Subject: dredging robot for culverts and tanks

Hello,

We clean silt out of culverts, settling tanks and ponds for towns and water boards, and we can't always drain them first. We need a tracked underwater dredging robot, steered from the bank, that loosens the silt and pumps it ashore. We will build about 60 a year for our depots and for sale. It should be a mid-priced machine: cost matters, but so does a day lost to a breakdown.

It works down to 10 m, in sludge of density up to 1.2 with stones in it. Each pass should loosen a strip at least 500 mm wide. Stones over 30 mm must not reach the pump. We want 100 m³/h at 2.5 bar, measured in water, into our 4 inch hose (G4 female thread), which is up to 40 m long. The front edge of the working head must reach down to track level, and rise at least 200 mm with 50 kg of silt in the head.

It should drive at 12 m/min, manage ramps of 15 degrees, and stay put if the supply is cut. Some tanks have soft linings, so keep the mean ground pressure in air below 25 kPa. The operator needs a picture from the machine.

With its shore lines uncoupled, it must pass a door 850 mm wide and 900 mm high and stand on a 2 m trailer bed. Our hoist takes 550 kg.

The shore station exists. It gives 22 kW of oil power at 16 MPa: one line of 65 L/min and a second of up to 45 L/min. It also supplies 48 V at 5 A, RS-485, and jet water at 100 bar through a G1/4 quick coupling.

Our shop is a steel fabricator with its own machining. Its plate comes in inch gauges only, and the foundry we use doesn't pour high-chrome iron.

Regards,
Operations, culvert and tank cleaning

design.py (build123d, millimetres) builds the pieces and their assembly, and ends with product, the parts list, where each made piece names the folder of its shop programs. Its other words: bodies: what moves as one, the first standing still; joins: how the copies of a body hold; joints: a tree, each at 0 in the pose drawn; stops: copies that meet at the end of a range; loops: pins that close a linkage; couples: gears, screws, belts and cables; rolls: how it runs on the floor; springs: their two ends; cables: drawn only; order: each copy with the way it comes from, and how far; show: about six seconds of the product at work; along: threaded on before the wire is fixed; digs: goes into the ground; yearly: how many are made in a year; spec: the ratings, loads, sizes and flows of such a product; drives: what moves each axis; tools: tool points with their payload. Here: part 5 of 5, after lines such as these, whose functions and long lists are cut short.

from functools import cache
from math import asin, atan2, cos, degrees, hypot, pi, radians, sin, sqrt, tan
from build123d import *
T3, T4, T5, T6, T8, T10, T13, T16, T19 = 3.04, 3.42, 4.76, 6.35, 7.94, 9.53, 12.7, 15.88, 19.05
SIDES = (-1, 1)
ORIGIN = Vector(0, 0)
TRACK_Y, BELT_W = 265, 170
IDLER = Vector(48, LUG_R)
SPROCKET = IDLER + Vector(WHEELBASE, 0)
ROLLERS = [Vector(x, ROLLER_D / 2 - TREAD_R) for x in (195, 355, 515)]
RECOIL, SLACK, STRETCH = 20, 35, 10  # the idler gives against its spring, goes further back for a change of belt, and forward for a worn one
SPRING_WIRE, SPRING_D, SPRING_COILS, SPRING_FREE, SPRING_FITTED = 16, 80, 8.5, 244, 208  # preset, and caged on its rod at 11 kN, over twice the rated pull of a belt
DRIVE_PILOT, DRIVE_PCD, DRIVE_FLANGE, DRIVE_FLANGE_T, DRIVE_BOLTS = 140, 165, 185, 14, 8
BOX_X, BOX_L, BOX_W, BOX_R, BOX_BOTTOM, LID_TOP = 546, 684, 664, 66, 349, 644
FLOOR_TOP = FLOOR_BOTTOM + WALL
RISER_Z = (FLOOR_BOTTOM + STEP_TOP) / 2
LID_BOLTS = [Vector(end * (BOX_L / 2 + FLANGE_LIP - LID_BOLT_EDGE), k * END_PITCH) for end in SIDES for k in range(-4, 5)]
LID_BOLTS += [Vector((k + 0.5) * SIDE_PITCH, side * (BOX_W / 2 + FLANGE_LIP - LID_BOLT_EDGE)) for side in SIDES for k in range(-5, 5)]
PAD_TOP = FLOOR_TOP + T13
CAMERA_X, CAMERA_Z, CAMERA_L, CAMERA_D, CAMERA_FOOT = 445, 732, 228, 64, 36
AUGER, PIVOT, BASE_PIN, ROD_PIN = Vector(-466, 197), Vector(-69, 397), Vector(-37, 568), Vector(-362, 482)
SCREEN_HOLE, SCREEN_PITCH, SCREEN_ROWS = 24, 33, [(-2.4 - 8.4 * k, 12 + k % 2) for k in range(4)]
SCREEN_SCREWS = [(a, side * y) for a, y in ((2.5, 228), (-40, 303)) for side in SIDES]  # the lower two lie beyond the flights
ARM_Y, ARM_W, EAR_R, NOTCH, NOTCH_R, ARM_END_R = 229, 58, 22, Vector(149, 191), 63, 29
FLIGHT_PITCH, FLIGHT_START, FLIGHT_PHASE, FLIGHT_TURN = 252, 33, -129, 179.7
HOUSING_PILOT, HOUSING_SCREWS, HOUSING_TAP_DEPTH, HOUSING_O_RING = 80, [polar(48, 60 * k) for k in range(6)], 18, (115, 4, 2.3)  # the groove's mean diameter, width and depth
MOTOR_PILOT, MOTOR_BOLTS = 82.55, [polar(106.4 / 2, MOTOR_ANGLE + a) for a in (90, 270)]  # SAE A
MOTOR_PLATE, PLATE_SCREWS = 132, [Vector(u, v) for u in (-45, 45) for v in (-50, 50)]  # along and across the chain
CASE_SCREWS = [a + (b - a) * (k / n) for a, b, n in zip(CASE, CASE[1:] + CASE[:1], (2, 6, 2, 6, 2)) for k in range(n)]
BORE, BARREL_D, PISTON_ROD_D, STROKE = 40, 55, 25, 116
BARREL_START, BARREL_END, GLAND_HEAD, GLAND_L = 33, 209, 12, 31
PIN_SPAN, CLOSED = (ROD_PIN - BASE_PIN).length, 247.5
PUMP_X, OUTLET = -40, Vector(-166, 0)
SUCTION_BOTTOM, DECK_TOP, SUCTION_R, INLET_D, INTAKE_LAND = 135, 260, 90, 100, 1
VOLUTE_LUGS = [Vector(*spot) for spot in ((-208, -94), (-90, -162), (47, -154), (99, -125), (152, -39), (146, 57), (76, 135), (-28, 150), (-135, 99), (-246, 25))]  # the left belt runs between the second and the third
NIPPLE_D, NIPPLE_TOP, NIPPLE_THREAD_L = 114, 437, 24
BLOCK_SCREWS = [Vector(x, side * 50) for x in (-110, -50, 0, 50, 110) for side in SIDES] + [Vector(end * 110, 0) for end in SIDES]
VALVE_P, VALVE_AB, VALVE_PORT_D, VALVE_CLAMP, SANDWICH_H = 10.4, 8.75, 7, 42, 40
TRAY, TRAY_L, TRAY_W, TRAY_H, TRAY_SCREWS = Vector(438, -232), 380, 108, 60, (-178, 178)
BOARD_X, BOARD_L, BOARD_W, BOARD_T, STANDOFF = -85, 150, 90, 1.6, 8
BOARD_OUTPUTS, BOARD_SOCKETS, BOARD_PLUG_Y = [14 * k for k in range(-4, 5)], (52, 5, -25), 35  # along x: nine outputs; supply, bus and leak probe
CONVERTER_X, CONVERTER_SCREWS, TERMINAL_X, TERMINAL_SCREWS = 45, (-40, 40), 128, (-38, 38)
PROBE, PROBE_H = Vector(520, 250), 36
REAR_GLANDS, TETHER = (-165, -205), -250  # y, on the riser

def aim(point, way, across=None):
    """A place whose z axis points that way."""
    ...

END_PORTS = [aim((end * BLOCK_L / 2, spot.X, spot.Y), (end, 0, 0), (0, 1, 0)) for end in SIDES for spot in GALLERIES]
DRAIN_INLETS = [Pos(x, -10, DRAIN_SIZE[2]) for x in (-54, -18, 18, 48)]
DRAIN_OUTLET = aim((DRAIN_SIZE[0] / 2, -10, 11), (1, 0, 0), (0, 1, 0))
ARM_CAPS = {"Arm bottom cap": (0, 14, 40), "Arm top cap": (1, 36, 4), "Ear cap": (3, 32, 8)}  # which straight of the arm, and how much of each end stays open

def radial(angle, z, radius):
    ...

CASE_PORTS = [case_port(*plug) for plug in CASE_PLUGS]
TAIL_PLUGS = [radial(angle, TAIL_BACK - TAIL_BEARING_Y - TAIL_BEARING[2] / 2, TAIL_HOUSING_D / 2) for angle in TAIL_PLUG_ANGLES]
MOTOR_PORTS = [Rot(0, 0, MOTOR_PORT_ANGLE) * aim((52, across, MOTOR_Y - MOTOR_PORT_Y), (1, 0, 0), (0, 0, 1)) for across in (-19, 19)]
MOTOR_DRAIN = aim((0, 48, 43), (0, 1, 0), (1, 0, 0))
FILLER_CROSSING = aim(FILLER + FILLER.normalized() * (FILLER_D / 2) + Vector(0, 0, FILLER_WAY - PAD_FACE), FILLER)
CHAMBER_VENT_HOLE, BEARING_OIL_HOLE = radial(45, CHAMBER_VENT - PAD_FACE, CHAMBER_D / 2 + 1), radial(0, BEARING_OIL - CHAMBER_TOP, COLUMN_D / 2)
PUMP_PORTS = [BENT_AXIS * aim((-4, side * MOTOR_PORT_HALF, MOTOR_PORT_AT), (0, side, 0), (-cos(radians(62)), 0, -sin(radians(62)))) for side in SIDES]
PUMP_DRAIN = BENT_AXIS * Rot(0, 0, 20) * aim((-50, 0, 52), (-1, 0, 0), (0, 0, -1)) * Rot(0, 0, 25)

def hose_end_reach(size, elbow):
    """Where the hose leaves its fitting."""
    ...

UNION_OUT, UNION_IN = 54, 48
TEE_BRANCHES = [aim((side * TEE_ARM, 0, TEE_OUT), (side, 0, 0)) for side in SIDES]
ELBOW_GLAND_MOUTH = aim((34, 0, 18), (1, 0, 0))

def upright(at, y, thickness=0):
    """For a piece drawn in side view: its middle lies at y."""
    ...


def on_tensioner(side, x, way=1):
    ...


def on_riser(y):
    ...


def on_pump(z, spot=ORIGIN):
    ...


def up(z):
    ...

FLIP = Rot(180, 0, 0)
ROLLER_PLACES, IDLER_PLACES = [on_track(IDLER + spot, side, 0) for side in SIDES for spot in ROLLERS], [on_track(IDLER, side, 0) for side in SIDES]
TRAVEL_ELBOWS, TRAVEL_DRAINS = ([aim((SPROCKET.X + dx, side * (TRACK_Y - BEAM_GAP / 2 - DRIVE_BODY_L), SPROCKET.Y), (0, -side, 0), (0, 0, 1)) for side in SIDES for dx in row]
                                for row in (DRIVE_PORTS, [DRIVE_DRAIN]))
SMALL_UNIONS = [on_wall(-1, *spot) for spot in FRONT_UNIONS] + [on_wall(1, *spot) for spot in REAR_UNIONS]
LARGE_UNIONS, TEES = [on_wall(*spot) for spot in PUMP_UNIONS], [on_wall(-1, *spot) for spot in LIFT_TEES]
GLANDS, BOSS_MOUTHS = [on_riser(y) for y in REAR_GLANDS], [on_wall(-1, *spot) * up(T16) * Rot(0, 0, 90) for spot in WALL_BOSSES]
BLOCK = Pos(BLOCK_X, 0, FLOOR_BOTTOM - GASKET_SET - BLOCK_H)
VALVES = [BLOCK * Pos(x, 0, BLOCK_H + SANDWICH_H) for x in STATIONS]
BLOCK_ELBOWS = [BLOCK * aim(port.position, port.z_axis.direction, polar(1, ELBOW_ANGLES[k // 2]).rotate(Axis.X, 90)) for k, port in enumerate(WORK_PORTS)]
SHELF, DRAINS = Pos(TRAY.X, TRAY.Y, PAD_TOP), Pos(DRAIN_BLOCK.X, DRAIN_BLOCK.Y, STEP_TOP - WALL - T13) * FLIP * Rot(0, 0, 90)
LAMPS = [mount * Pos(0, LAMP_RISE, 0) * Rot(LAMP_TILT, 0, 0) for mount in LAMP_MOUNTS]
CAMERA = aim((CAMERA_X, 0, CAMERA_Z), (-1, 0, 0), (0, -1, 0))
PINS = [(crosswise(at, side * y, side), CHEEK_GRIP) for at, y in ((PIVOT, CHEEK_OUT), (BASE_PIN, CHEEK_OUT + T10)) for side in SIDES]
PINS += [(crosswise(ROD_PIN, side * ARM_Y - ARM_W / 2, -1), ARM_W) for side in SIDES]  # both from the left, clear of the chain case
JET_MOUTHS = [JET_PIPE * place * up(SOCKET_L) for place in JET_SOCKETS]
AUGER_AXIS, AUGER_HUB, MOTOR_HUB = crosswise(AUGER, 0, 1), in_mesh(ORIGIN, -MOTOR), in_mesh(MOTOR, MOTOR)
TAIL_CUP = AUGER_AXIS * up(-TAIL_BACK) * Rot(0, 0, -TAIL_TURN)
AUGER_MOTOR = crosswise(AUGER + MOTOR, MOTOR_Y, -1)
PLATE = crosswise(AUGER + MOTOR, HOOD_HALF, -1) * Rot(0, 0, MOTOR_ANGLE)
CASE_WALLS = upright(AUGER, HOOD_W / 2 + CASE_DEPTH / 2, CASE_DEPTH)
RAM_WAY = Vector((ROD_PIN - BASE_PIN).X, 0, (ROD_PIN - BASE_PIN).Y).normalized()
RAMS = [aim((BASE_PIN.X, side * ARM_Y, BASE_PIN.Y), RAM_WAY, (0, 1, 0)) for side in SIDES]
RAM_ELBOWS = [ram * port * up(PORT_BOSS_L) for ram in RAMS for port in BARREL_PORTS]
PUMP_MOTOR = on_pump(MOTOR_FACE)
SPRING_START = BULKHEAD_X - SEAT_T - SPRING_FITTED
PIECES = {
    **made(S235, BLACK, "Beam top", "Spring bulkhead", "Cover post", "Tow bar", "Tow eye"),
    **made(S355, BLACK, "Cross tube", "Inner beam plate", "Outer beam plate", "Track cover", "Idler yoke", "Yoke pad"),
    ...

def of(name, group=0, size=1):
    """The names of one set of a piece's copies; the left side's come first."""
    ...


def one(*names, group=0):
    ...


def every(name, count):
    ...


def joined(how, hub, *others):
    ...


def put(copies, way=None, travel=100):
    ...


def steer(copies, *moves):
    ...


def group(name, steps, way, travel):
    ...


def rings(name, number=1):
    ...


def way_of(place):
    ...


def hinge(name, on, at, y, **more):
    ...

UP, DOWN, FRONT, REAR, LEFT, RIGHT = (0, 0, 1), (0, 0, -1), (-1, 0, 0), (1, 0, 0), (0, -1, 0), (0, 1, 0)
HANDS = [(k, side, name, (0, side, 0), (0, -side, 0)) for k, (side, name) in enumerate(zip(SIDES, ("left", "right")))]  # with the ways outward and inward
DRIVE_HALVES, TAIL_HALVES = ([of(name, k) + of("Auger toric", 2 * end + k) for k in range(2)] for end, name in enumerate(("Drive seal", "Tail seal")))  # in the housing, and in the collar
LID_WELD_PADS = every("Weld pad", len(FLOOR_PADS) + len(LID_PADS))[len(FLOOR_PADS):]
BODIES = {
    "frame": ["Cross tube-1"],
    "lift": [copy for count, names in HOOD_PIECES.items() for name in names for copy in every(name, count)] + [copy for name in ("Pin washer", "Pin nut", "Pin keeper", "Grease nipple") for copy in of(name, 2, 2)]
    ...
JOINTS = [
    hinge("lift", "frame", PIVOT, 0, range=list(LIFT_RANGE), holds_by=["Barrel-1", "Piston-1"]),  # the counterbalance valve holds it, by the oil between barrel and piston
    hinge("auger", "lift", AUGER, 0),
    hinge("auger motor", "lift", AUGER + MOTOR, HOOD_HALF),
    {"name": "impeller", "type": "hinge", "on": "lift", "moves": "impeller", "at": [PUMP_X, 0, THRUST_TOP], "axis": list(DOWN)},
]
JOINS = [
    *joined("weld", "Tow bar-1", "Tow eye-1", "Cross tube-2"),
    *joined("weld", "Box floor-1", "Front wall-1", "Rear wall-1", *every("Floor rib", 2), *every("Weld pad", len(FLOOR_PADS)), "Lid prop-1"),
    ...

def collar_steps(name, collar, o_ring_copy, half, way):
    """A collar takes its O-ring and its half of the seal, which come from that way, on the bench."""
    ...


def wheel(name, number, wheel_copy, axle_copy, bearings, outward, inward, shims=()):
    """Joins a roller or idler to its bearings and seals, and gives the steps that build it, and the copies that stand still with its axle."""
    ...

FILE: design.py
RAM_RANGE = [round(CLOSED - PIN_SPAN, 1), round(CLOSED + STROKE - PIN_SPAN, 1)]
FRAME_STEPS, TRACK_STEPS, CHEEK_STEPS, ARM_STEPS, RAM_STEPS, COVER_STEPS = [put(every("Cross tube", 2)), put("Tow bar-1", REAR), put("Tow eye-1", REAR)], [], [], [], [], []
for k, side, hand, outward, inward in HANDS:
    inner_plate, outer_plate, top, bulkhead, support, rib = one("Inner beam plate", "Outer beam plate", "Beam top", "Spring bulkhead", "Pedestal", "Drive rib", group=k)
    JOINS += joined("weld", rib, inner_plate, "Cross tube-2")
    JOINS += joined("weld", inner_plate, top, bulkhead, *every("Cross tube", 2)) + joined("weld", outer_plate, top, bulkhead, *of("Cover post", k, 2)) + joined("weld", support, *every("Cross tube", 2))
    FRAME_STEPS += [put(inner_plate, outward), put(rib, REAR), put(bulkhead, outward), put(top, UP), put(outer_plate, outward), put(of("Cover post", k, 2), outward), put(support, UP)]

    yoke, pad, rod, spring, idler_copy, idler_axle_copy = one("Idler yoke", "Yoke pad", "Tension rod", "Recoil spring", "Idler", "Idler axle", group=k)
    nuts, locks = (of(name, k, 3) for name in ("Tension nut", "Lock nut"))  # at the yoke, at the spring, and behind the bulkhead, where they set the belt's tension
    seats, blocks, washers, guides = (of(name, k, 2) for name in ("Spring seat", "Guide block", "Guide washer", "Idler screw"))
    BODIES[f"{hand} track"] = one("Travel hub", "Track sprocket", group=k) + of("Sprocket screw", k, DRIVE_BOLTS)
    idler_steps, on_axle = wheel(f"{hand} idler", len(ROLLER_PLACES) + k, idler_copy, idler_axle_copy, [rings("Idler bearing", 2 * k + end) for end in (1, 2)], outward, inward, of("Bearing shim", k, 2))
    BODIES[f"{hand} recoil"] = [yoke, pad, rod, *locks, *nuts, seats[0], *blocks, *washers, *guides, *on_axle]
    JOINTS += [hinge(f"{hand} track", "frame", SPROCKET, side * TRACK_Y),
               {"name": f"{hand} recoil", "type": "slide", "on": "frame", "moves": f"{hand} recoil", "at": [IDLER.X, side * TRACK_Y, IDLER.Y], "axis": list(REAR), "range": [0, RECOIL]},
               hinge(f"{hand} idler", f"{hand} recoil", IDLER, side * TRACK_Y)]
    TRACK_STEPS += group(f"{hand} tensioner", [put(yoke), put(rod, REAR, 40), put(locks[0], FRONT, 20), put(pad, REAR, 380), put(nuts[0], REAR, 370), put(locks[1], REAR, 330), put(nuts[1], REAR, 320),
                                              put(seats[0], REAR, 300), put(spring, REAR, 290), put(seats[1], REAR, 170)], FRONT, 590) + [put(nuts[2], REAR, 55), put(locks[2], REAR, 40)]
    TRACK_STEPS += group(f"{hand} idler", idler_steps, FRONT, 200)
    TRACK_STEPS += [put(copy, way, 40) for pair in (blocks, washers, guides) for copy, way in zip(pair, (outward, inward))]
    for j, spot in enumerate(ROLLERS):
        name, number = f"{hand} roller {j + 1}", len(ROLLERS) * k + j
        JOINTS.append(hinge(name, "frame", IDLER + spot, side * TRACK_Y))
        bolts, shims = of("Roller bolt", number, 2), [put(copy, way, 10) for copy, way in zip(of("Axle shim", number, 2), (outward, inward))]
        roller_steps, _ = wheel(name, number, *one("Roller", "Roller axle", group=number), [rings("Wheel bearing", 2 * number + end) for end in (1, 2)], outward, inward)
        TRACK_STEPS += group(name, roller_steps + shims, DOWN, 120) + [put(bolts[0], outward, 40), put(bolts[1], inward, 40)]
    TRACK_STEPS += [put(one("Travel motor", "Travel hub", group=k), outward, 240), put(of("Travel screw", k, DRIVE_BOLTS), inward, 120), put(of("Travel elbow", k, 2) + of("Travel drain elbow", k), inward, 20),
                    put(of("Track sprocket", k), outward), put(of("Sprocket screw", k, DRIVE_BOLTS), outward, 80), {"put": of("Rubber track", k), "in_place": "wound"}]  # the endless belt is levered on with the idler run back
    COVER_STEPS += [put(of("Track cover", k), outward), put(of("Cover washer", k, 4), outward, 20), put(of("Cover screw", k, 4), outward, 30)]

    outer, inner, cap = one("Outer cheek", "Inner cheek", "Cheek cap", group=k)
    bosses, keepers = of("Pin boss", k, 4), every("Pin keeper", 4)[k::2]
    JOINS += joined("weld", outer, cap, keepers[0], *bosses[:2]) + joined("weld", bosses[0], keepers[1]) + joined("weld", inner, cap, *bosses[2:])
    CHEEK_STEPS += group(f"{hand} inner cheek", [put(inner), put(bosses[2], outward), put(bosses[3], inward)], FRONT, 100)
    CHEEK_STEPS += group(f"{hand} outer cheek", [put(outer), put(bosses[0], outward), put(bosses[1], inward), put(keepers, outward)], FRONT, 300) + [steer(cap, (0, 0, 55), (-280, 0, 0))]

    plates, doublers, fillers = of("Arm plate", k, 2), of("Neck doubler", k, 2), one("Pivot boss", *ARM_CAPS, group=k)
    JOINS += joined("weld", plates[0], doublers[0], *fillers) + joined("weld", plates[1], doublers[1], *fillers) + joined("press", fillers[0], *of("Bush", k))
    outer_half = group(f"{hand} outer arm plate", [put(plates[1]), put(doublers[1], inward)], outward, 100)
    ARM_STEPS += group(f"{hand} arm", [put(plates[0]), put(doublers[0], outward), put(fillers, outward), *outer_half], tuple(Vector(1, 0, 0.6).normalized()), 150)

    tube, end_cap, head, head_ring, rod_seal, wiper, rod_guide = one("Barrel", "Cylinder cap", "Gland", "Gland O-ring", "Rod seal", "Wiper", "Guide ring", group=k)
    plunger, plunger_seal, ram_rod = one("Piston", "Piston seal", "Piston rod", group=k)
    base_eye, rod_eye, base_bush, rod_bush = f"Cylinder eye-{k + 1}", f"Cylinder eye-{k + 3}", f"Bush-{k + 3}", f"Bush-{k + 5}"
    ports, elbows = of("Port boss", k, 2), of("Cylinder elbow", k, 2)
    BODIES[f"{hand} barrel"] = [tube, end_cap, head, head_ring, rod_seal, wiper, rod_guide, base_eye, base_bush, *ports, *elbows]
    BODIES[f"{hand} stroke"] = [ram_rod, plunger, plunger_seal, rod_eye, rod_bush]
    JOINTS += [hinge(f"{hand} barrel", "frame", BASE_PIN, side * ARM_Y),
               {"name": f"{hand} stroke", "type": "slide", "on": f"{hand} barrel", "moves": f"{hand} stroke", "at": list((RAMS[k] * up(BARREL_END)).position), "axis": list(RAM_WAY), "range": RAM_RANGE}]
    JOINS += joined("weld", tube, end_cap, *ports) + joined("weld", end_cap, base_eye) + joined("weld", ram_rod, rod_eye) + joined("press", base_eye, base_bush) + joined("press", rod_eye, rod_bush)
    port_way = way_of(RAM_ELBOWS[0])
    gland_steps = [put(head), put(head_ring, -RAM_WAY, 20), put(rod_guide, -RAM_WAY, 30), put(rod_seal, RAM_WAY, 30), put(wiper, RAM_WAY, 20)]
    rod_steps = [put(ram_rod), put(rod_eye, RAM_WAY), put(rod_bush, outward, 50), *group(f"{hand} gland", gland_steps, -RAM_WAY, 120), put(plunger, -RAM_WAY, 40), put(plunger_seal, -RAM_WAY, 30)]
    RAM_STEPS += group(f"{hand} cylinder", [put(tube), put(end_cap, -RAM_WAY), put(base_eye, -RAM_WAY), put(ports, port_way), put(base_bush, outward, 50),
                                           *group(f"{hand} rod", rod_steps, RAM_WAY, 120), put(elbows, port_way, 20)], way_of(RAM_ELBOWS[0] * FLIP), 150)

PIN_STEPS = [[put(copy, way_of(place), grip + 35), *[steer(of(name, k), place.z_axis.direction * -32, (110 * (k < 4), 0, 10), (0, 0, 300)) for name in ("Pin washer", "Pin nut", "Grease nipple")]]
             for k, (copy, (place, grip)) in enumerate(zip(every("Cheek pin", 4) + every("Ear pin", 2), PINS))]

MANIFOLD_STEPS = [
    put("Manifold-1"), *[put(every("Manifold elbow", 8)[k::2], outward, 20) for k, _, _, outward, _ in HANDS], put(every("Gallery plug", 2), FRONT, 20), put(every("Manifold fitting", 2), REAR, 20),
    put("Manifold gasket-1", UP, 20),
]
DRAIN_STEPS = [put("Drain block-1"), put(every("Drain fitting", 4), DOWN, 20), put("Drain outlet-1", LEFT, 20)]
THROUGH_WALLS = [*zip(every("Small union", len(SMALL_UNIONS)) + every("Lift tee", 2), every("Small union nut", len(SMALL_UNIONS) + 2), SMALL_UNIONS + TEES),
                 *zip(every("Large union", 4), every("Large union nut", 4), LARGE_UNIONS), *zip(every("Cable gland", 2), every("Gland nut", 2), GLANDS), ("Tether connector-1", "Connector nut-1", on_riser(TETHER))]
BOX_STEPS = [
    put("Box floor-1"), put(every("Floor rib", 2) + ["Weld pad-4", "Weld pad-5"], DOWN), put(every("Weld pad", 3) + ["Lid prop-1"], UP), put("Front wall-1", FRONT), put("Rear wall-1", UP, 300),
    put(every("Wall stiffener", 2), DOWN), put(every("Foot pad", 4), DOWN), put("Lid flange-1", UP), put(every("Wall boss", 3), FRONT), *CHEEK_STEPS,
    *[step for copy, nut_copy, place in THROUGH_WALLS for step in (put(copy, way_of(place), 60), put(nut_copy, way_of(place * FLIP), 110))],
    put(every("Elbow gland", 2) + ["Box relief valve-1"], FRONT, 20),
    *group("manifold", MANIFOLD_STEPS, DOWN, 200), put(every("Manifold screw", len(BLOCK_SCREWS)), UP, 130), *group("drains", DRAIN_STEPS, DOWN, 280), put(every("Drain screw", 2), DOWN, 260),
]
VALVE_STEPS = [put(one("Lift check valve", "Auger relief valve") + every("Track compensator", 2), UP, 150), put(every("Solenoid valve", 4), UP), put(every("Stack screw", 16), UP, 130)]
TRAY_STEPS = [put("Electronics tray-1"), put(every("Standoff", 4) + every("Clinch nut", 4), DOWN, 20), put(one("Driver board", "Converter", "Terminal block"), UP, 150), put(every("Board screw", 4) + every("Unit screw", 4), UP, 150)]
CAMERA_STEPS = [put(one("Camera", "Camera window")), put("Camera bracket-1", DOWN), put(every("Camera screw", 2), DOWN, 50)]
AUGER_STEPS = [put("Auger tube-1"), put("Left flight-2", LEFT, 300), put("Left flight-1", LEFT, 200), put("Right flight-1", RIGHT, 300), put("Right flight-2", RIGHT, 200),
               put("Paddle-1", way_of(AUGER_AXIS * radial(FLIGHT_PHASE, 0, 1)), 120), put("Drive stub-1", RIGHT, 50), put("Tail stub-1", LEFT, 50),
               collar_steps("drive collar", "Seal collar-1", "Stub O-ring-1", DRIVE_HALVES[1], RIGHT), put("@drive collar", RIGHT, 120),
               collar_steps("tail collar", "Seal collar-2", "Stub O-ring-2", TAIL_HALVES[1], LEFT), put("@tail collar", LEFT, 60), put(rings("Tail bearing"), LEFT, 30)]
TAIL_STEPS = [put("Tail housing-1"), put(TAIL_HALVES[0], RIGHT, 30)]
HOUSING_STEPS = [put("Drive housing-1"), put(DRIVE_HALVES[0], LEFT, 30), put("Drive O-ring-1", RIGHT, 20)]
SHAFT_STEPS = [put("Pump shaft-1"), *[put(copies, UP, 130) for copies in (rings("Thrust bearing"), rings("Thrust bearing", 2), "Bearing spacer-1", "Top bearing inner-1")]]
PUMP_STEPS = [
    put("Bearing housing-1"), put("Top bearing outer-1", DOWN, 100), *group("pump shaft", SHAFT_STEPS, DOWN, 140), put("Housing circlip-1", DOWN, 150),  # the NU1006 comes apart: its ring with the rollers goes in first
    put("Bearing nut-1", UP, 110), steer("Pump key-2", (8, 0, 0), (0, 0, 100)), put("Bearing seal-1", DOWN, 150), put("Housing O-ring-1", DOWN, 170), put("Oil plug-2", REAR, 20),
    *group("oil chamber", [put("Oil chamber-1"), put("Face seal seat-1", DOWN, 50), put("Crossing plug-1", way_of(FILLER_CROSSING), 20), put("Filler plug-1", UP, 30),
                           put("Oil plug-1", way_of(CHAMBER_VENT_HOLE), 20)], DOWN, 190), put("Face seal-1", DOWN, 120),
    put("Volute-1", DOWN, 120), put(every("Pump screw", 4), UP, 115), put("Pump key-1", REAR, 20), put("Impeller-1", DOWN, 100), put("Impeller washer-1", DOWN, 50), put("Impeller nut-1", DOWN, 50),
    put("Coupling sleeve-1", UP, 130), *group("pump motor", [put(one("Pump motor", "Pump motor shaft")), put("Pump key-3", REAR, 20), put("Motor O-ring-1", DOWN, 70)], UP, 100),
    *[steer(of("Pump motor screw", k, 2), (0, 0, 36), (0, -60 * side, 0)) for k, side in enumerate(SIDES)],
    put("Bail-1", FRONT, 140), put(every("Bail nut", 2), UP, 30), put("Bail screw-1", LEFT, 20), put("Bail screw-2", RIGHT, 20),
    put("Outlet gasket-1", UP, 40), *group("outlet", [put("Outlet flange-1"), put("Outlet nipple-1", UP)], UP, 40), put(every("Outlet screw", 4), UP, 70), put("Hose coupling-1", UP, 30),
]
JET_STEPS = [put("Jet pipe-1"), put("Pipe cap-1", LEFT), put("Pipe cap-2", RIGHT), *[put(of("Jet socket", k), way_of(place), 30) for k, place in enumerate(JET_MOUTHS)]]
MOTOR_STEPS = [put("Motor plate-1"), put("Motor gasket-1", LEFT, 20), put(one("Auger motor", "Auger motor shaft"), LEFT, 70), put("Motor key-1", MOTOR_HUB.x_axis.direction, 10), put("Plate O-ring-1", RIGHT, 60),
               *[steer(of("Motor bolt", k), (0, -32, 0), Vector(spot.X, 0, spot.Y)) for k, spot in enumerate(MOTOR_BOLTS)]]
CASE_STEPS = [put("Drive plate-1"), put("Case top wall-1", RIGHT), put("Case bottom wall-1", RIGHT), put("Case rim-1", RIGHT),
              *[put(of("Case socket", k), way_of(CASE_WALLS * place), 30) for k, place in enumerate(CASE_PORTS)]]
HOOD_STEPS = [
    put("Hood shell-1"), put("Trough liner-1", (-0.9, 0, 0.42), 200), put("End flange-1", LEFT), put("Suction floor-1", REAR), put("Suction wall-1", REAR), put("Pump deck-1", REAR), *ARM_STEPS,
    put(of("Pin keeper", 2, 2), LEFT, 30), *group("drive side", CASE_STEPS, RIGHT, 100),
    put(every("Jet stay", 2), UP), *group("jet pipe", JET_STEPS, UP, 60), put("Bush-1", LEFT, 60), put("Bush-2", RIGHT, 60),
    steer("Screen-1", (-14, 0, 16), (-46, 0, 0), (0, -20, 0), (-300, 0, 10)),
    *[steer(of("Screen bolt", k), (upright(ORIGIN, 0) * radial(a, 0, -20)).position, (0, y / 4, 0), (-350, 0, 0)) for k, (a, y) in enumerate(SCREEN_SCREWS)],
    *group("drive housing", HOUSING_STEPS, LEFT, 30), put(every("Housing screw", len(HOUSING_SCREWS)), RIGHT, 70),
    {"group": "auger", "steps": AUGER_STEPS}, steer("@auger", (0, -22, 0), (-2, 0, -3), (0, -75, 0), (-300, 0, 90)),
    put(rings("Drive bearing"), RIGHT, 90), put("Drive circlip-1", RIGHT, 70), put("Stub circlip-1", RIGHT, 70),
    *group("tail cup", TAIL_STEPS, LEFT, 60), *[put(of("Tail plug", k), way_of(TAIL_CUP * place), 15) for k, place in enumerate(TAIL_PLUGS)], put("Tail shim-1", LEFT, 20),
    put("Left plate-1", LEFT), put(every("Hood washer", 6) + every("Tail washer", 4), LEFT, 20), put(every("Hood bolt", 6) + every("Tail bolt", 4), LEFT, 40),
    {"group": "auger motor", "steps": MOTOR_STEPS}, steer("@auger motor", (0, -44, 0), (200, 0, 190)),
    *[steer(of(name, k), (0, -48, 0), PLATE.y_axis.direction * 3 * spot.Y) for k, spot in enumerate(PLATE_SCREWS) for name in ("Plate washer", "Plate screw")],
    put("Auger key-1", AUGER_HUB.x_axis.direction, 10),
    put("Auger sprocket-1", RIGHT, 70), steer("Hub screw-1", AUGER_HUB.y_axis.direction * 54, (0, 70, 0)), put("Motor sprocket-1", RIGHT, 70), steer("Hub screw-2", MOTOR_HUB.y_axis.direction * 46.5, (0, 70, 0)),
    {"put": ["Chain-1"], "in_place": "wound"},  # laid round its sprockets and closed with a connecting link
    put("Case gasket-1", RIGHT), put("Case cover-1", RIGHT), *[put(every(name, len(CASE_SCREWS)), RIGHT, 30) for name in ("Case screw seal", "Case screw")],
    *[put(of("Case plug", k), way_of(CASE_WALLS * place), 20) for k, place in enumerate(CASE_PORTS)],
    put(every("Auger fitting", 2), way_of(AUGER_MOTOR * MOTOR_PORTS[0]), 20), put("Auger drain elbow-1", UP, 20),
    *[put(copy, way_of(place), 20) for copy, place in zip(every("Nozzle adapter", 2) + ["Water inlet-1"], JET_MOUTHS)],
    *[put(one("Nozzle inlet", "Nozzle", group=k), way_of(JET_MOUTHS[k]), 20) for k in range(2)],
    put("Wear plate-1", UP), put("Volute gasket-1", UP), *group("pump", PUMP_STEPS, UP, 300), put(every("Volute screw", len(VOLUTE_LUGS)), UP, 520),
    *[put(of("Pump elbow", k), outward, 20) for k, _, _, outward, _ in HANDS], put("Pump drain elbow-1", way_of(PUMP_DRAIN), 20),
]
ORDER = [
    *FRAME_STEPS, *TRACK_STEPS, *group("box", BOX_STEPS, UP, 100), put(every("Foot bolt", 4), DOWN, 25),
    *VALVE_STEPS, *group("tray", TRAY_STEPS, UP, 150), put("Leak probe-1", UP, 150), put(every("Tray screw", 2) + ["Probe screw-1"], UP, 150),
    *group("hood", HOOD_STEPS, FRONT, 400), *PIN_STEPS[0], *PIN_STEPS[1], *RAM_STEPS, *[step for steps in PIN_STEPS[2:] for step in steps],
    put("Lid gasket-1", UP), *group("lid", [put("Lid-1"), put(LID_WELD_PADS, UP)], UP, 100), put(every("Lid bolt", len(LID_BOLTS) - 2), UP, 30),
    put(every("Lamp base", 3), UP), put(every("Lamp bracket", 3), UP), put(every("Front lamp bolt", 2) + ["Rear lamp bolt-1"], UP),
    *[step for k, place in enumerate(LAMPS) for step in (put(one("Lamp", "Lamp glass", group=k), UP), *[put(copy, place.x_axis.direction * side, 20) for copy, side in zip(of("Lamp screw", k, 2), SIDES)])],
    *group("camera", CAMERA_STEPS, UP, 100), put(every("Camera bolt", 2), UP, 14), *COVER_STEPS,
]


def line(d, *stops, finish="black rubber"):
    """A hose or lead through (body, stop): at its ends a place whose z points out of the fitting, between them points."""
    spots = [stop.position if isinstance(stop, Location) else Vector(stop) for _, stop in stops]
    through = []
    for k, (body, stop) in enumerate(stops):
        if isinstance(stop, Location):
            way = stop.z_axis.direction * (-1 if k == len(stops) - 1 else 1)
        else:
            way = (spots[k + 1] - spots[k]).normalized() + (spots[k] - spots[k - 1]).normalized()
        through.append([body, [round(v, 1) for v in spots[k]], [round(v, 3) for v in way.normalized()]])
    return {"d": d, "finish": finish, "through": through}


def fixed(*stops):
    return [("frame", stop) for stop in stops]


def lifted(*stops):
    return [("lift", stop) for stop in stops]


def outside(place):
    return place * up(UNION_OUT)


def inside(place):
    return place * FLIP * up(UNION_IN)


def from_manifold(k):
    return BLOCK_ELBOWS[k] * hose_end_reach("G3/8", True)


def from_barrel(k):
    return RAM_ELBOWS[k] * hose_end_reach("G1/4", True)


def on_shelf(x, y, z):
    return SHELF * Pos(x, y, z)


def lamp_tail(k):
    return LAMPS[k] * Pos(0, -22, -26) * FLIP


def through_gland(k):
    return [GLANDS[k] * up(30) * FLIP, GLANDS[k] * up(-16) * FLIP]


def from_boss(k):
    return BOSS_MOUTHS[k] * up(-12) * FLIP


def into_terminals(y):
    return SHELF * aim((TERMINAL_X + 22, y, RISER_Z - PAD_TOP), REAR)


def to_drain(k):
    return DRAINS * DRAIN_INLETS[k] * hose_end_reach("G1/4", False)


def valve_lead(k):
    """From a solenoid's plug, past the near plugs and over the tray's upright, down to its output."""
    valve, far, plug = VALVES[k // 2], k % 2, OUTPUT_PLUGS[k]
    past = [(valve * Pos(25, y, VALVE_CLAMP + 13)).position for y in (-40, -91)] * far
    return line(5, *fixed(valve * aim((0, 47 if far else -77, VALVE_CLAMP + 18), LEFT), *past, (plug.position.X + 17, -177, 599), plug))


OUTPUT_PLUGS, INPUT_PLUGS = ([on_shelf(BOARD_X + x, side * BOARD_PLUG_Y, STANDOFF + BOARD_T + 10) for x in row] for side, row in ((1, BOARD_OUTPUTS), (-1, BOARD_SOCKETS)))
PUMP_ENDS = [PUMP_MOTOR * place * hose_end_reach("G3/4", True) for place in PUMP_PORTS]
AUGER_ENDS = [AUGER_MOTOR * place * hose_end_reach("G1/2", False) for place in MOTOR_PORTS]
TRAVEL_ENDS = [place * hose_end_reach(size, True) for size, places in (("G3/8", TRAVEL_ELBOWS), ("G1/4", TRAVEL_DRAINS)) for place in places]
LAMP_LOOP = [(283, 171, 695), (277, 140, 679), (213, 129, 659), (164, 135, 592), (174, 170, 510), (177, 133, 487)]
HOSES = [
    line(25, *lifted(PUMP_ENDS[0], (-144, -116, 593), (-145, -119, 518), (-96, -133, 459)), *fixed(outside(LARGE_UNIONS[0]))),
    line(25, *lifted(PUMP_ENDS[1], (-124, 135, 608), (-124, 143, 540), (-84, 151, 487)), *fixed(outside(LARGE_UNIONS[1]))),
    line(22, *lifted(PUMP_MOTOR * PUMP_DRAIN * hose_end_reach("G1/2", True), (-123, -100, 559), (-99, -108, 471)), *fixed((9, -99, 397), outside(SMALL_UNIONS[0]))),
    line(19, *lifted(AUGER_ENDS[0], (-125, 108, 504), (-119, -62, 504), (-61, -107, 480)), *fixed(outside(SMALL_UNIONS[1]))),
    line(19, *lifted(AUGER_ENDS[1], (-140, 108, 528), (-108, -60, 526), (-35, -97, 512)), *fixed(outside(SMALL_UNIONS[2]))),
    line(12, *lifted(AUGER_MOTOR * MOTOR_DRAIN * hose_end_reach("G1/4", True), (-156, 274, 495)), *fixed((20, 230, 410), outside(SMALL_UNIONS[3]))),
    *[line(13, (f"{hand} barrel", from_barrel(2 * k)), *fixed((129, side * 203, 507), TEES[0] * TEE_BRANCHES[k])) for k, side, hand, _, _ in HANDS],
    *[line(13, (f"{hand} barrel", from_barrel(2 * k + 1)), (f"{hand} barrel", (-30, side * 240, 473)), *fixed((124, side * 208, 454), TEES[1] * TEE_BRANCHES[k])) for k, side, hand, _, _ in HANDS],
    *[line(25, *fixed(inside(LARGE_UNIONS[k]), (BOX_X, side * 260, 410), inside(LARGE_UNIONS[k + 2]))) for k, side in enumerate(SIDES)],
    *[line(16, *fixed(BLOCK * END_PORTS[2 + k] * hose_end_reach("G3/8", False), inside(SMALL_UNIONS[5 + k]))) for k in range(2)],
    line(13, *fixed(from_manifold(0), (337, -88, 479), (285, -11, 488), inside(TEES[0]))),
    line(13, *fixed(from_manifold(1), (338, 88, 475), (286, 11, 453), inside(TEES[1]))),
    line(16, *fixed(from_manifold(2), (382, -86, 407), inside(SMALL_UNIONS[1]))),
    line(16, *fixed(from_manifold(3), (387, 80, 406), inside(SMALL_UNIONS[2]))),
    line(16, *fixed(from_manifold(4), (670, -70, 350), TRAVEL_ENDS[0])),
    line(16, *fixed(from_manifold(5), (680, 10, 360), TRAVEL_ENDS[1])),
    line(16, *fixed(from_manifold(6), (720, -30, 380), TRAVEL_ENDS[2])),
    line(16, *fixed(from_manifold(7), (723, 84, 352), TRAVEL_ENDS[3])),
    line(12, *fixed(inside(SMALL_UNIONS[3]), (463, 237, 430), (681, 243, 444), to_drain(0))),
    line(13, *fixed(inside(SMALL_UNIONS[0]), (358, -66, 383), (575, 11, 406), (731, 92, 407), to_drain(1))),
    line(12, *fixed(TRAVEL_ENDS[4], (722, 0, 309), (715, 128, 434), to_drain(2))),
    line(12, *fixed(TRAVEL_ENDS[5], to_drain(3))),
    line(16, *fixed(DRAINS * DRAIN_OUTLET * hose_end_reach("G3/8", False), (754, 2, 581), inside(SMALL_UNIONS[4]))),
]

# Hoses are compact ones, SAE 100R17. Each is cut to its length as drawn, and lies in a bow that opens as the hood moves.
# Oil, from a 22 kW station ashore that limits its power, at 16 MPa at most: 65 L/min for the pump motor, which is switched ashore and runs down through a make-up valve,
# and up to 45 L/min at constant pressure for the valves: 25 for the auger, 7.7 for each track and 4.5 for the lift, all at once.
# The station's five hoses, the jet water hose and the discharge hose are coupled on site. Each motor's case drains through the drain block.
# Current: 48 V, 5 A from the tether, fused at 6.3 A. The stop buttons ashore cut oil and current, and the valves spring to centre.
# Rails: 24 V, 10 A from the converter for board, solenoids, lamps and camera; 5 V, 0.1 A from the board's regulator for its logic and the leak probe.
# Lift cylinders: valve 1 and its counterbalance valve, outputs 1 and 2. The hood is let down against that valve, with 4.3 MPa on the caps and 8.1 on the rod sides,
# and its vented springs don't feel the spool's back pressure. Auger motor: valve 2 and its relief valve, outputs 3 and 4.
# Left and right travel motor: valves 3 and 4 with their compensators, outputs 5 to 8.
# Each solenoid takes up to 0.86 A, one of each valve at a time. The board measures and regulates that current, for which a coil needs 15 V cold and 20 V hot.
# Lamps: output 9, 2.25 A. Camera: 24 V and video at the terminal block. Leak probe: the board's input. Commands: RS-485 from the terminal block.
# Each lead has all its cores in one sheath; the three lamp leads are spliced at their plug
LEADS = [
    line(9, *fixed(on_riser(TETHER) * FLIP * up(18), into_terminals(TETHER - TRAY.Y))),
    line(6, *fixed(on_shelf(TERMINAL_X, -8, T3 + 40), (551, -238, 603), (521, -234, 601), on_shelf(CONVERTER_X + 20, 0, T3 + 32)), finish="red plastic"),
    line(6, *fixed(on_shelf(CONVERTER_X - 20, -20, T3 + 32), (448, -256, 595), (420, -263, 593), INPUT_PLUGS[0]), finish="red plastic"),
    line(5, *fixed(on_shelf(TERMINAL_X, -22, T3 + 40), (530, -270, 614), (400, -278, 608), INPUT_PLUGS[1]), finish="grey plastic"),
    line(4, *fixed(Pos(PROBE.X + 36, PROBE.Y, FLOOR_TOP + 2 + PROBE_H), (520, 220, 592), (360, 110, 590), (300, -100, 604), (290, -220, 606), INPUT_PLUGS[2]), finish="grey plastic"),
    *[valve_lead(k) for k in range(8)],
    *[line(7, *fixed(lamp_tail(k), *[(x, side * y, z) for x, y, z in LAMP_LOOP], BOSS_MOUTHS[k] * ELBOW_GLAND_MOUTH)) for k, side in enumerate(SIDES)],
    line(7, *fixed(from_boss(0), (267, -155, 595), (335, -192, 601), (389, -197, 588), OUTPUT_PLUGS[8])),
    line(7, *fixed(from_boss(1), (251, 16, 584), (289, -147, 616), (332, -208, 624), (393, -234, 623), OUTPUT_PLUGS[8])),
    line(7, *fixed(lamp_tail(2), (546, -44, 663), (717, -153, 664), (900, -240, 654), (1060, -256, 600), (1140, -256, 524), (1070, -250, 468), (888, -210, 500), *through_gland(0), (584, -160, 592), (450, -205, 604), OUTPUT_PLUGS[8])),
    line(7, *fixed(CAMERA * Pos(0, -18, -CAMERA_L / 2 - 8) * FLIP, (621, -56, 724), (717, -127, 661), (900, -214, 656), (1060, -240, 602), (1146, -245, 519), (1072, -260, 461), (888, -228, 500), *through_gland(1),
                   into_terminals(REAR_GLANDS[1] - TRAY.Y))),
]

product = {
    "name": "Tracked underwater dredging robot",
    "yearly": 60,
    "pieces": PIECES,
    "bodies": BODIES,
    "joins": JOINS,
    "joints": JOINTS,
    "loops": [{"between": [f"{hand} stroke", "lift"], "at": [ROD_PIN.X, side * ARM_Y, ROD_PIN.Y], "axis": [0, 1, 0]} for _, side, hand, _, _ in HANDS],
    "couples": [{"follows": "auger motor", "drive": "auger", "between": ["Motor sprocket-1", "Auger sprocket-1"], "belt": "Chain-1"},
                *[{"follows": f"{hand} {name}", "drive": f"{hand} track", "between": [copy, *of("Track sprocket", k)], "belt": of("Rubber track", k)[0]} for k, _, hand, _, _ in HANDS
                  for name, copy in [("idler", *of("Idler", k))] + [(f"roller {j + 1}", copy) for j, copy in enumerate(of("Roller", k, len(ROLLERS)))]]],
    "stops": [stop for k, _, hand, _, _ in HANDS for stop in ({"joint": f"{hand} recoil", "at": 0, "between": [of("Tension nut", k, 3)[2], *of("Spring bulkhead", k)]},
                                                              {"joint": f"{hand} recoil", "at": RECOIL, "between": of("Spring seat", k, 2)},
                                                              *[{"joint": f"{hand} stroke", "at": at, "between": one("Piston", end, group=k)} for at, end in zip(RAM_RANGE, ("Cylinder cap", "Gland"))])],
    "springs": [{"copy": of("Recoil spring", k)[0], "from": [f"{hand} recoil", list(on_tensioner(side, SPRING_START).position)], "to": ["frame", list(on_tensioner(side, SPRING_START + SPRING_FITTED).position)]}
                for k, side, hand, _, _ in HANDS],
    "drives": [
        *[{"joint": f"{hand} track", "by": one("Travel motor", "Travel hub", group=k), "rated": 750, "peak": 950, "speed": 100, "brake": True} for k, _, hand, _, _ in HANDS],
        *[{"joint": f"{hand} stroke", "by": one("Barrel", "Piston", group=k), "rated": 9500, "peak": 12000, "speed": 30, "brake": True} for k, _, hand, _, _ in HANDS],  # pulling; piped in parallel
        {"joint": "auger", "by": ["Auger motor-1", "Auger motor shaft-1"], "rated": 350, "peak": 430, "speed": 600},
        {"joint": "impeller", "by": ["Pump motor-1", "Pump motor shaft-1"], "rated": 55, "peak": 64, "speed": 13200},
    ],
    "tools": [{"on": "Hood shell-1", "at": [AUGER.X, 0, AUGER.Y], "payload_kg": 50}],  # a hood and pump full of silt: an estimate
    "rolls": {"along": list(FRONT), "wheels": [[f"{hand} track", *of("Track sprocket", k)] for k, _, hand, _, _ in HANDS], "driven_by": "left track"},  # each track has its own motor, and it is the belts that roll on the floor
    "digs": one("Hood shell", "Left plate", "Drive plate", "End flange"),
    "cables": HOSES + LEADS,
    "order": ORDER,
    "show": [{"move": {"lift": 28}, "seconds": 1.2}, {"light": True, "move": {"left track": -200, "right track": -200}, "seconds": 1.5}, {"move": {"lift": -3, "auger": -360, "impeller": 1440}, "seconds": 1.3},
             {"move": {"left track": -320, "right track": -320, "auger": -1440, "impeller": 7200}, "seconds": 2.5, "steady": True}],
    "spec": {
        "grams": 400000,
        "volts": 48, "watts": 200, "ip": 68,  # the electrics alone: the work is done by the oil; it dives to 10 m
        "flows": [{"of": "water", "bar": 2.5, "in": [PUMP_X - 2 * SUCTION_R, 0, AUGER.Y], "out": list(on_pump(NIPPLE_TOP - NIPPLE_THREAD_L, OUTLET).position), "bore": SCREEN_HOLE},
                  *[{"of": "water", "bar": 100, "in": list((JET_MOUTHS[2] * up(25)).position), "out": list((place * up(90)).position), "bore": 4} for place in JET_MOUTHS[:2]]],
    },
}
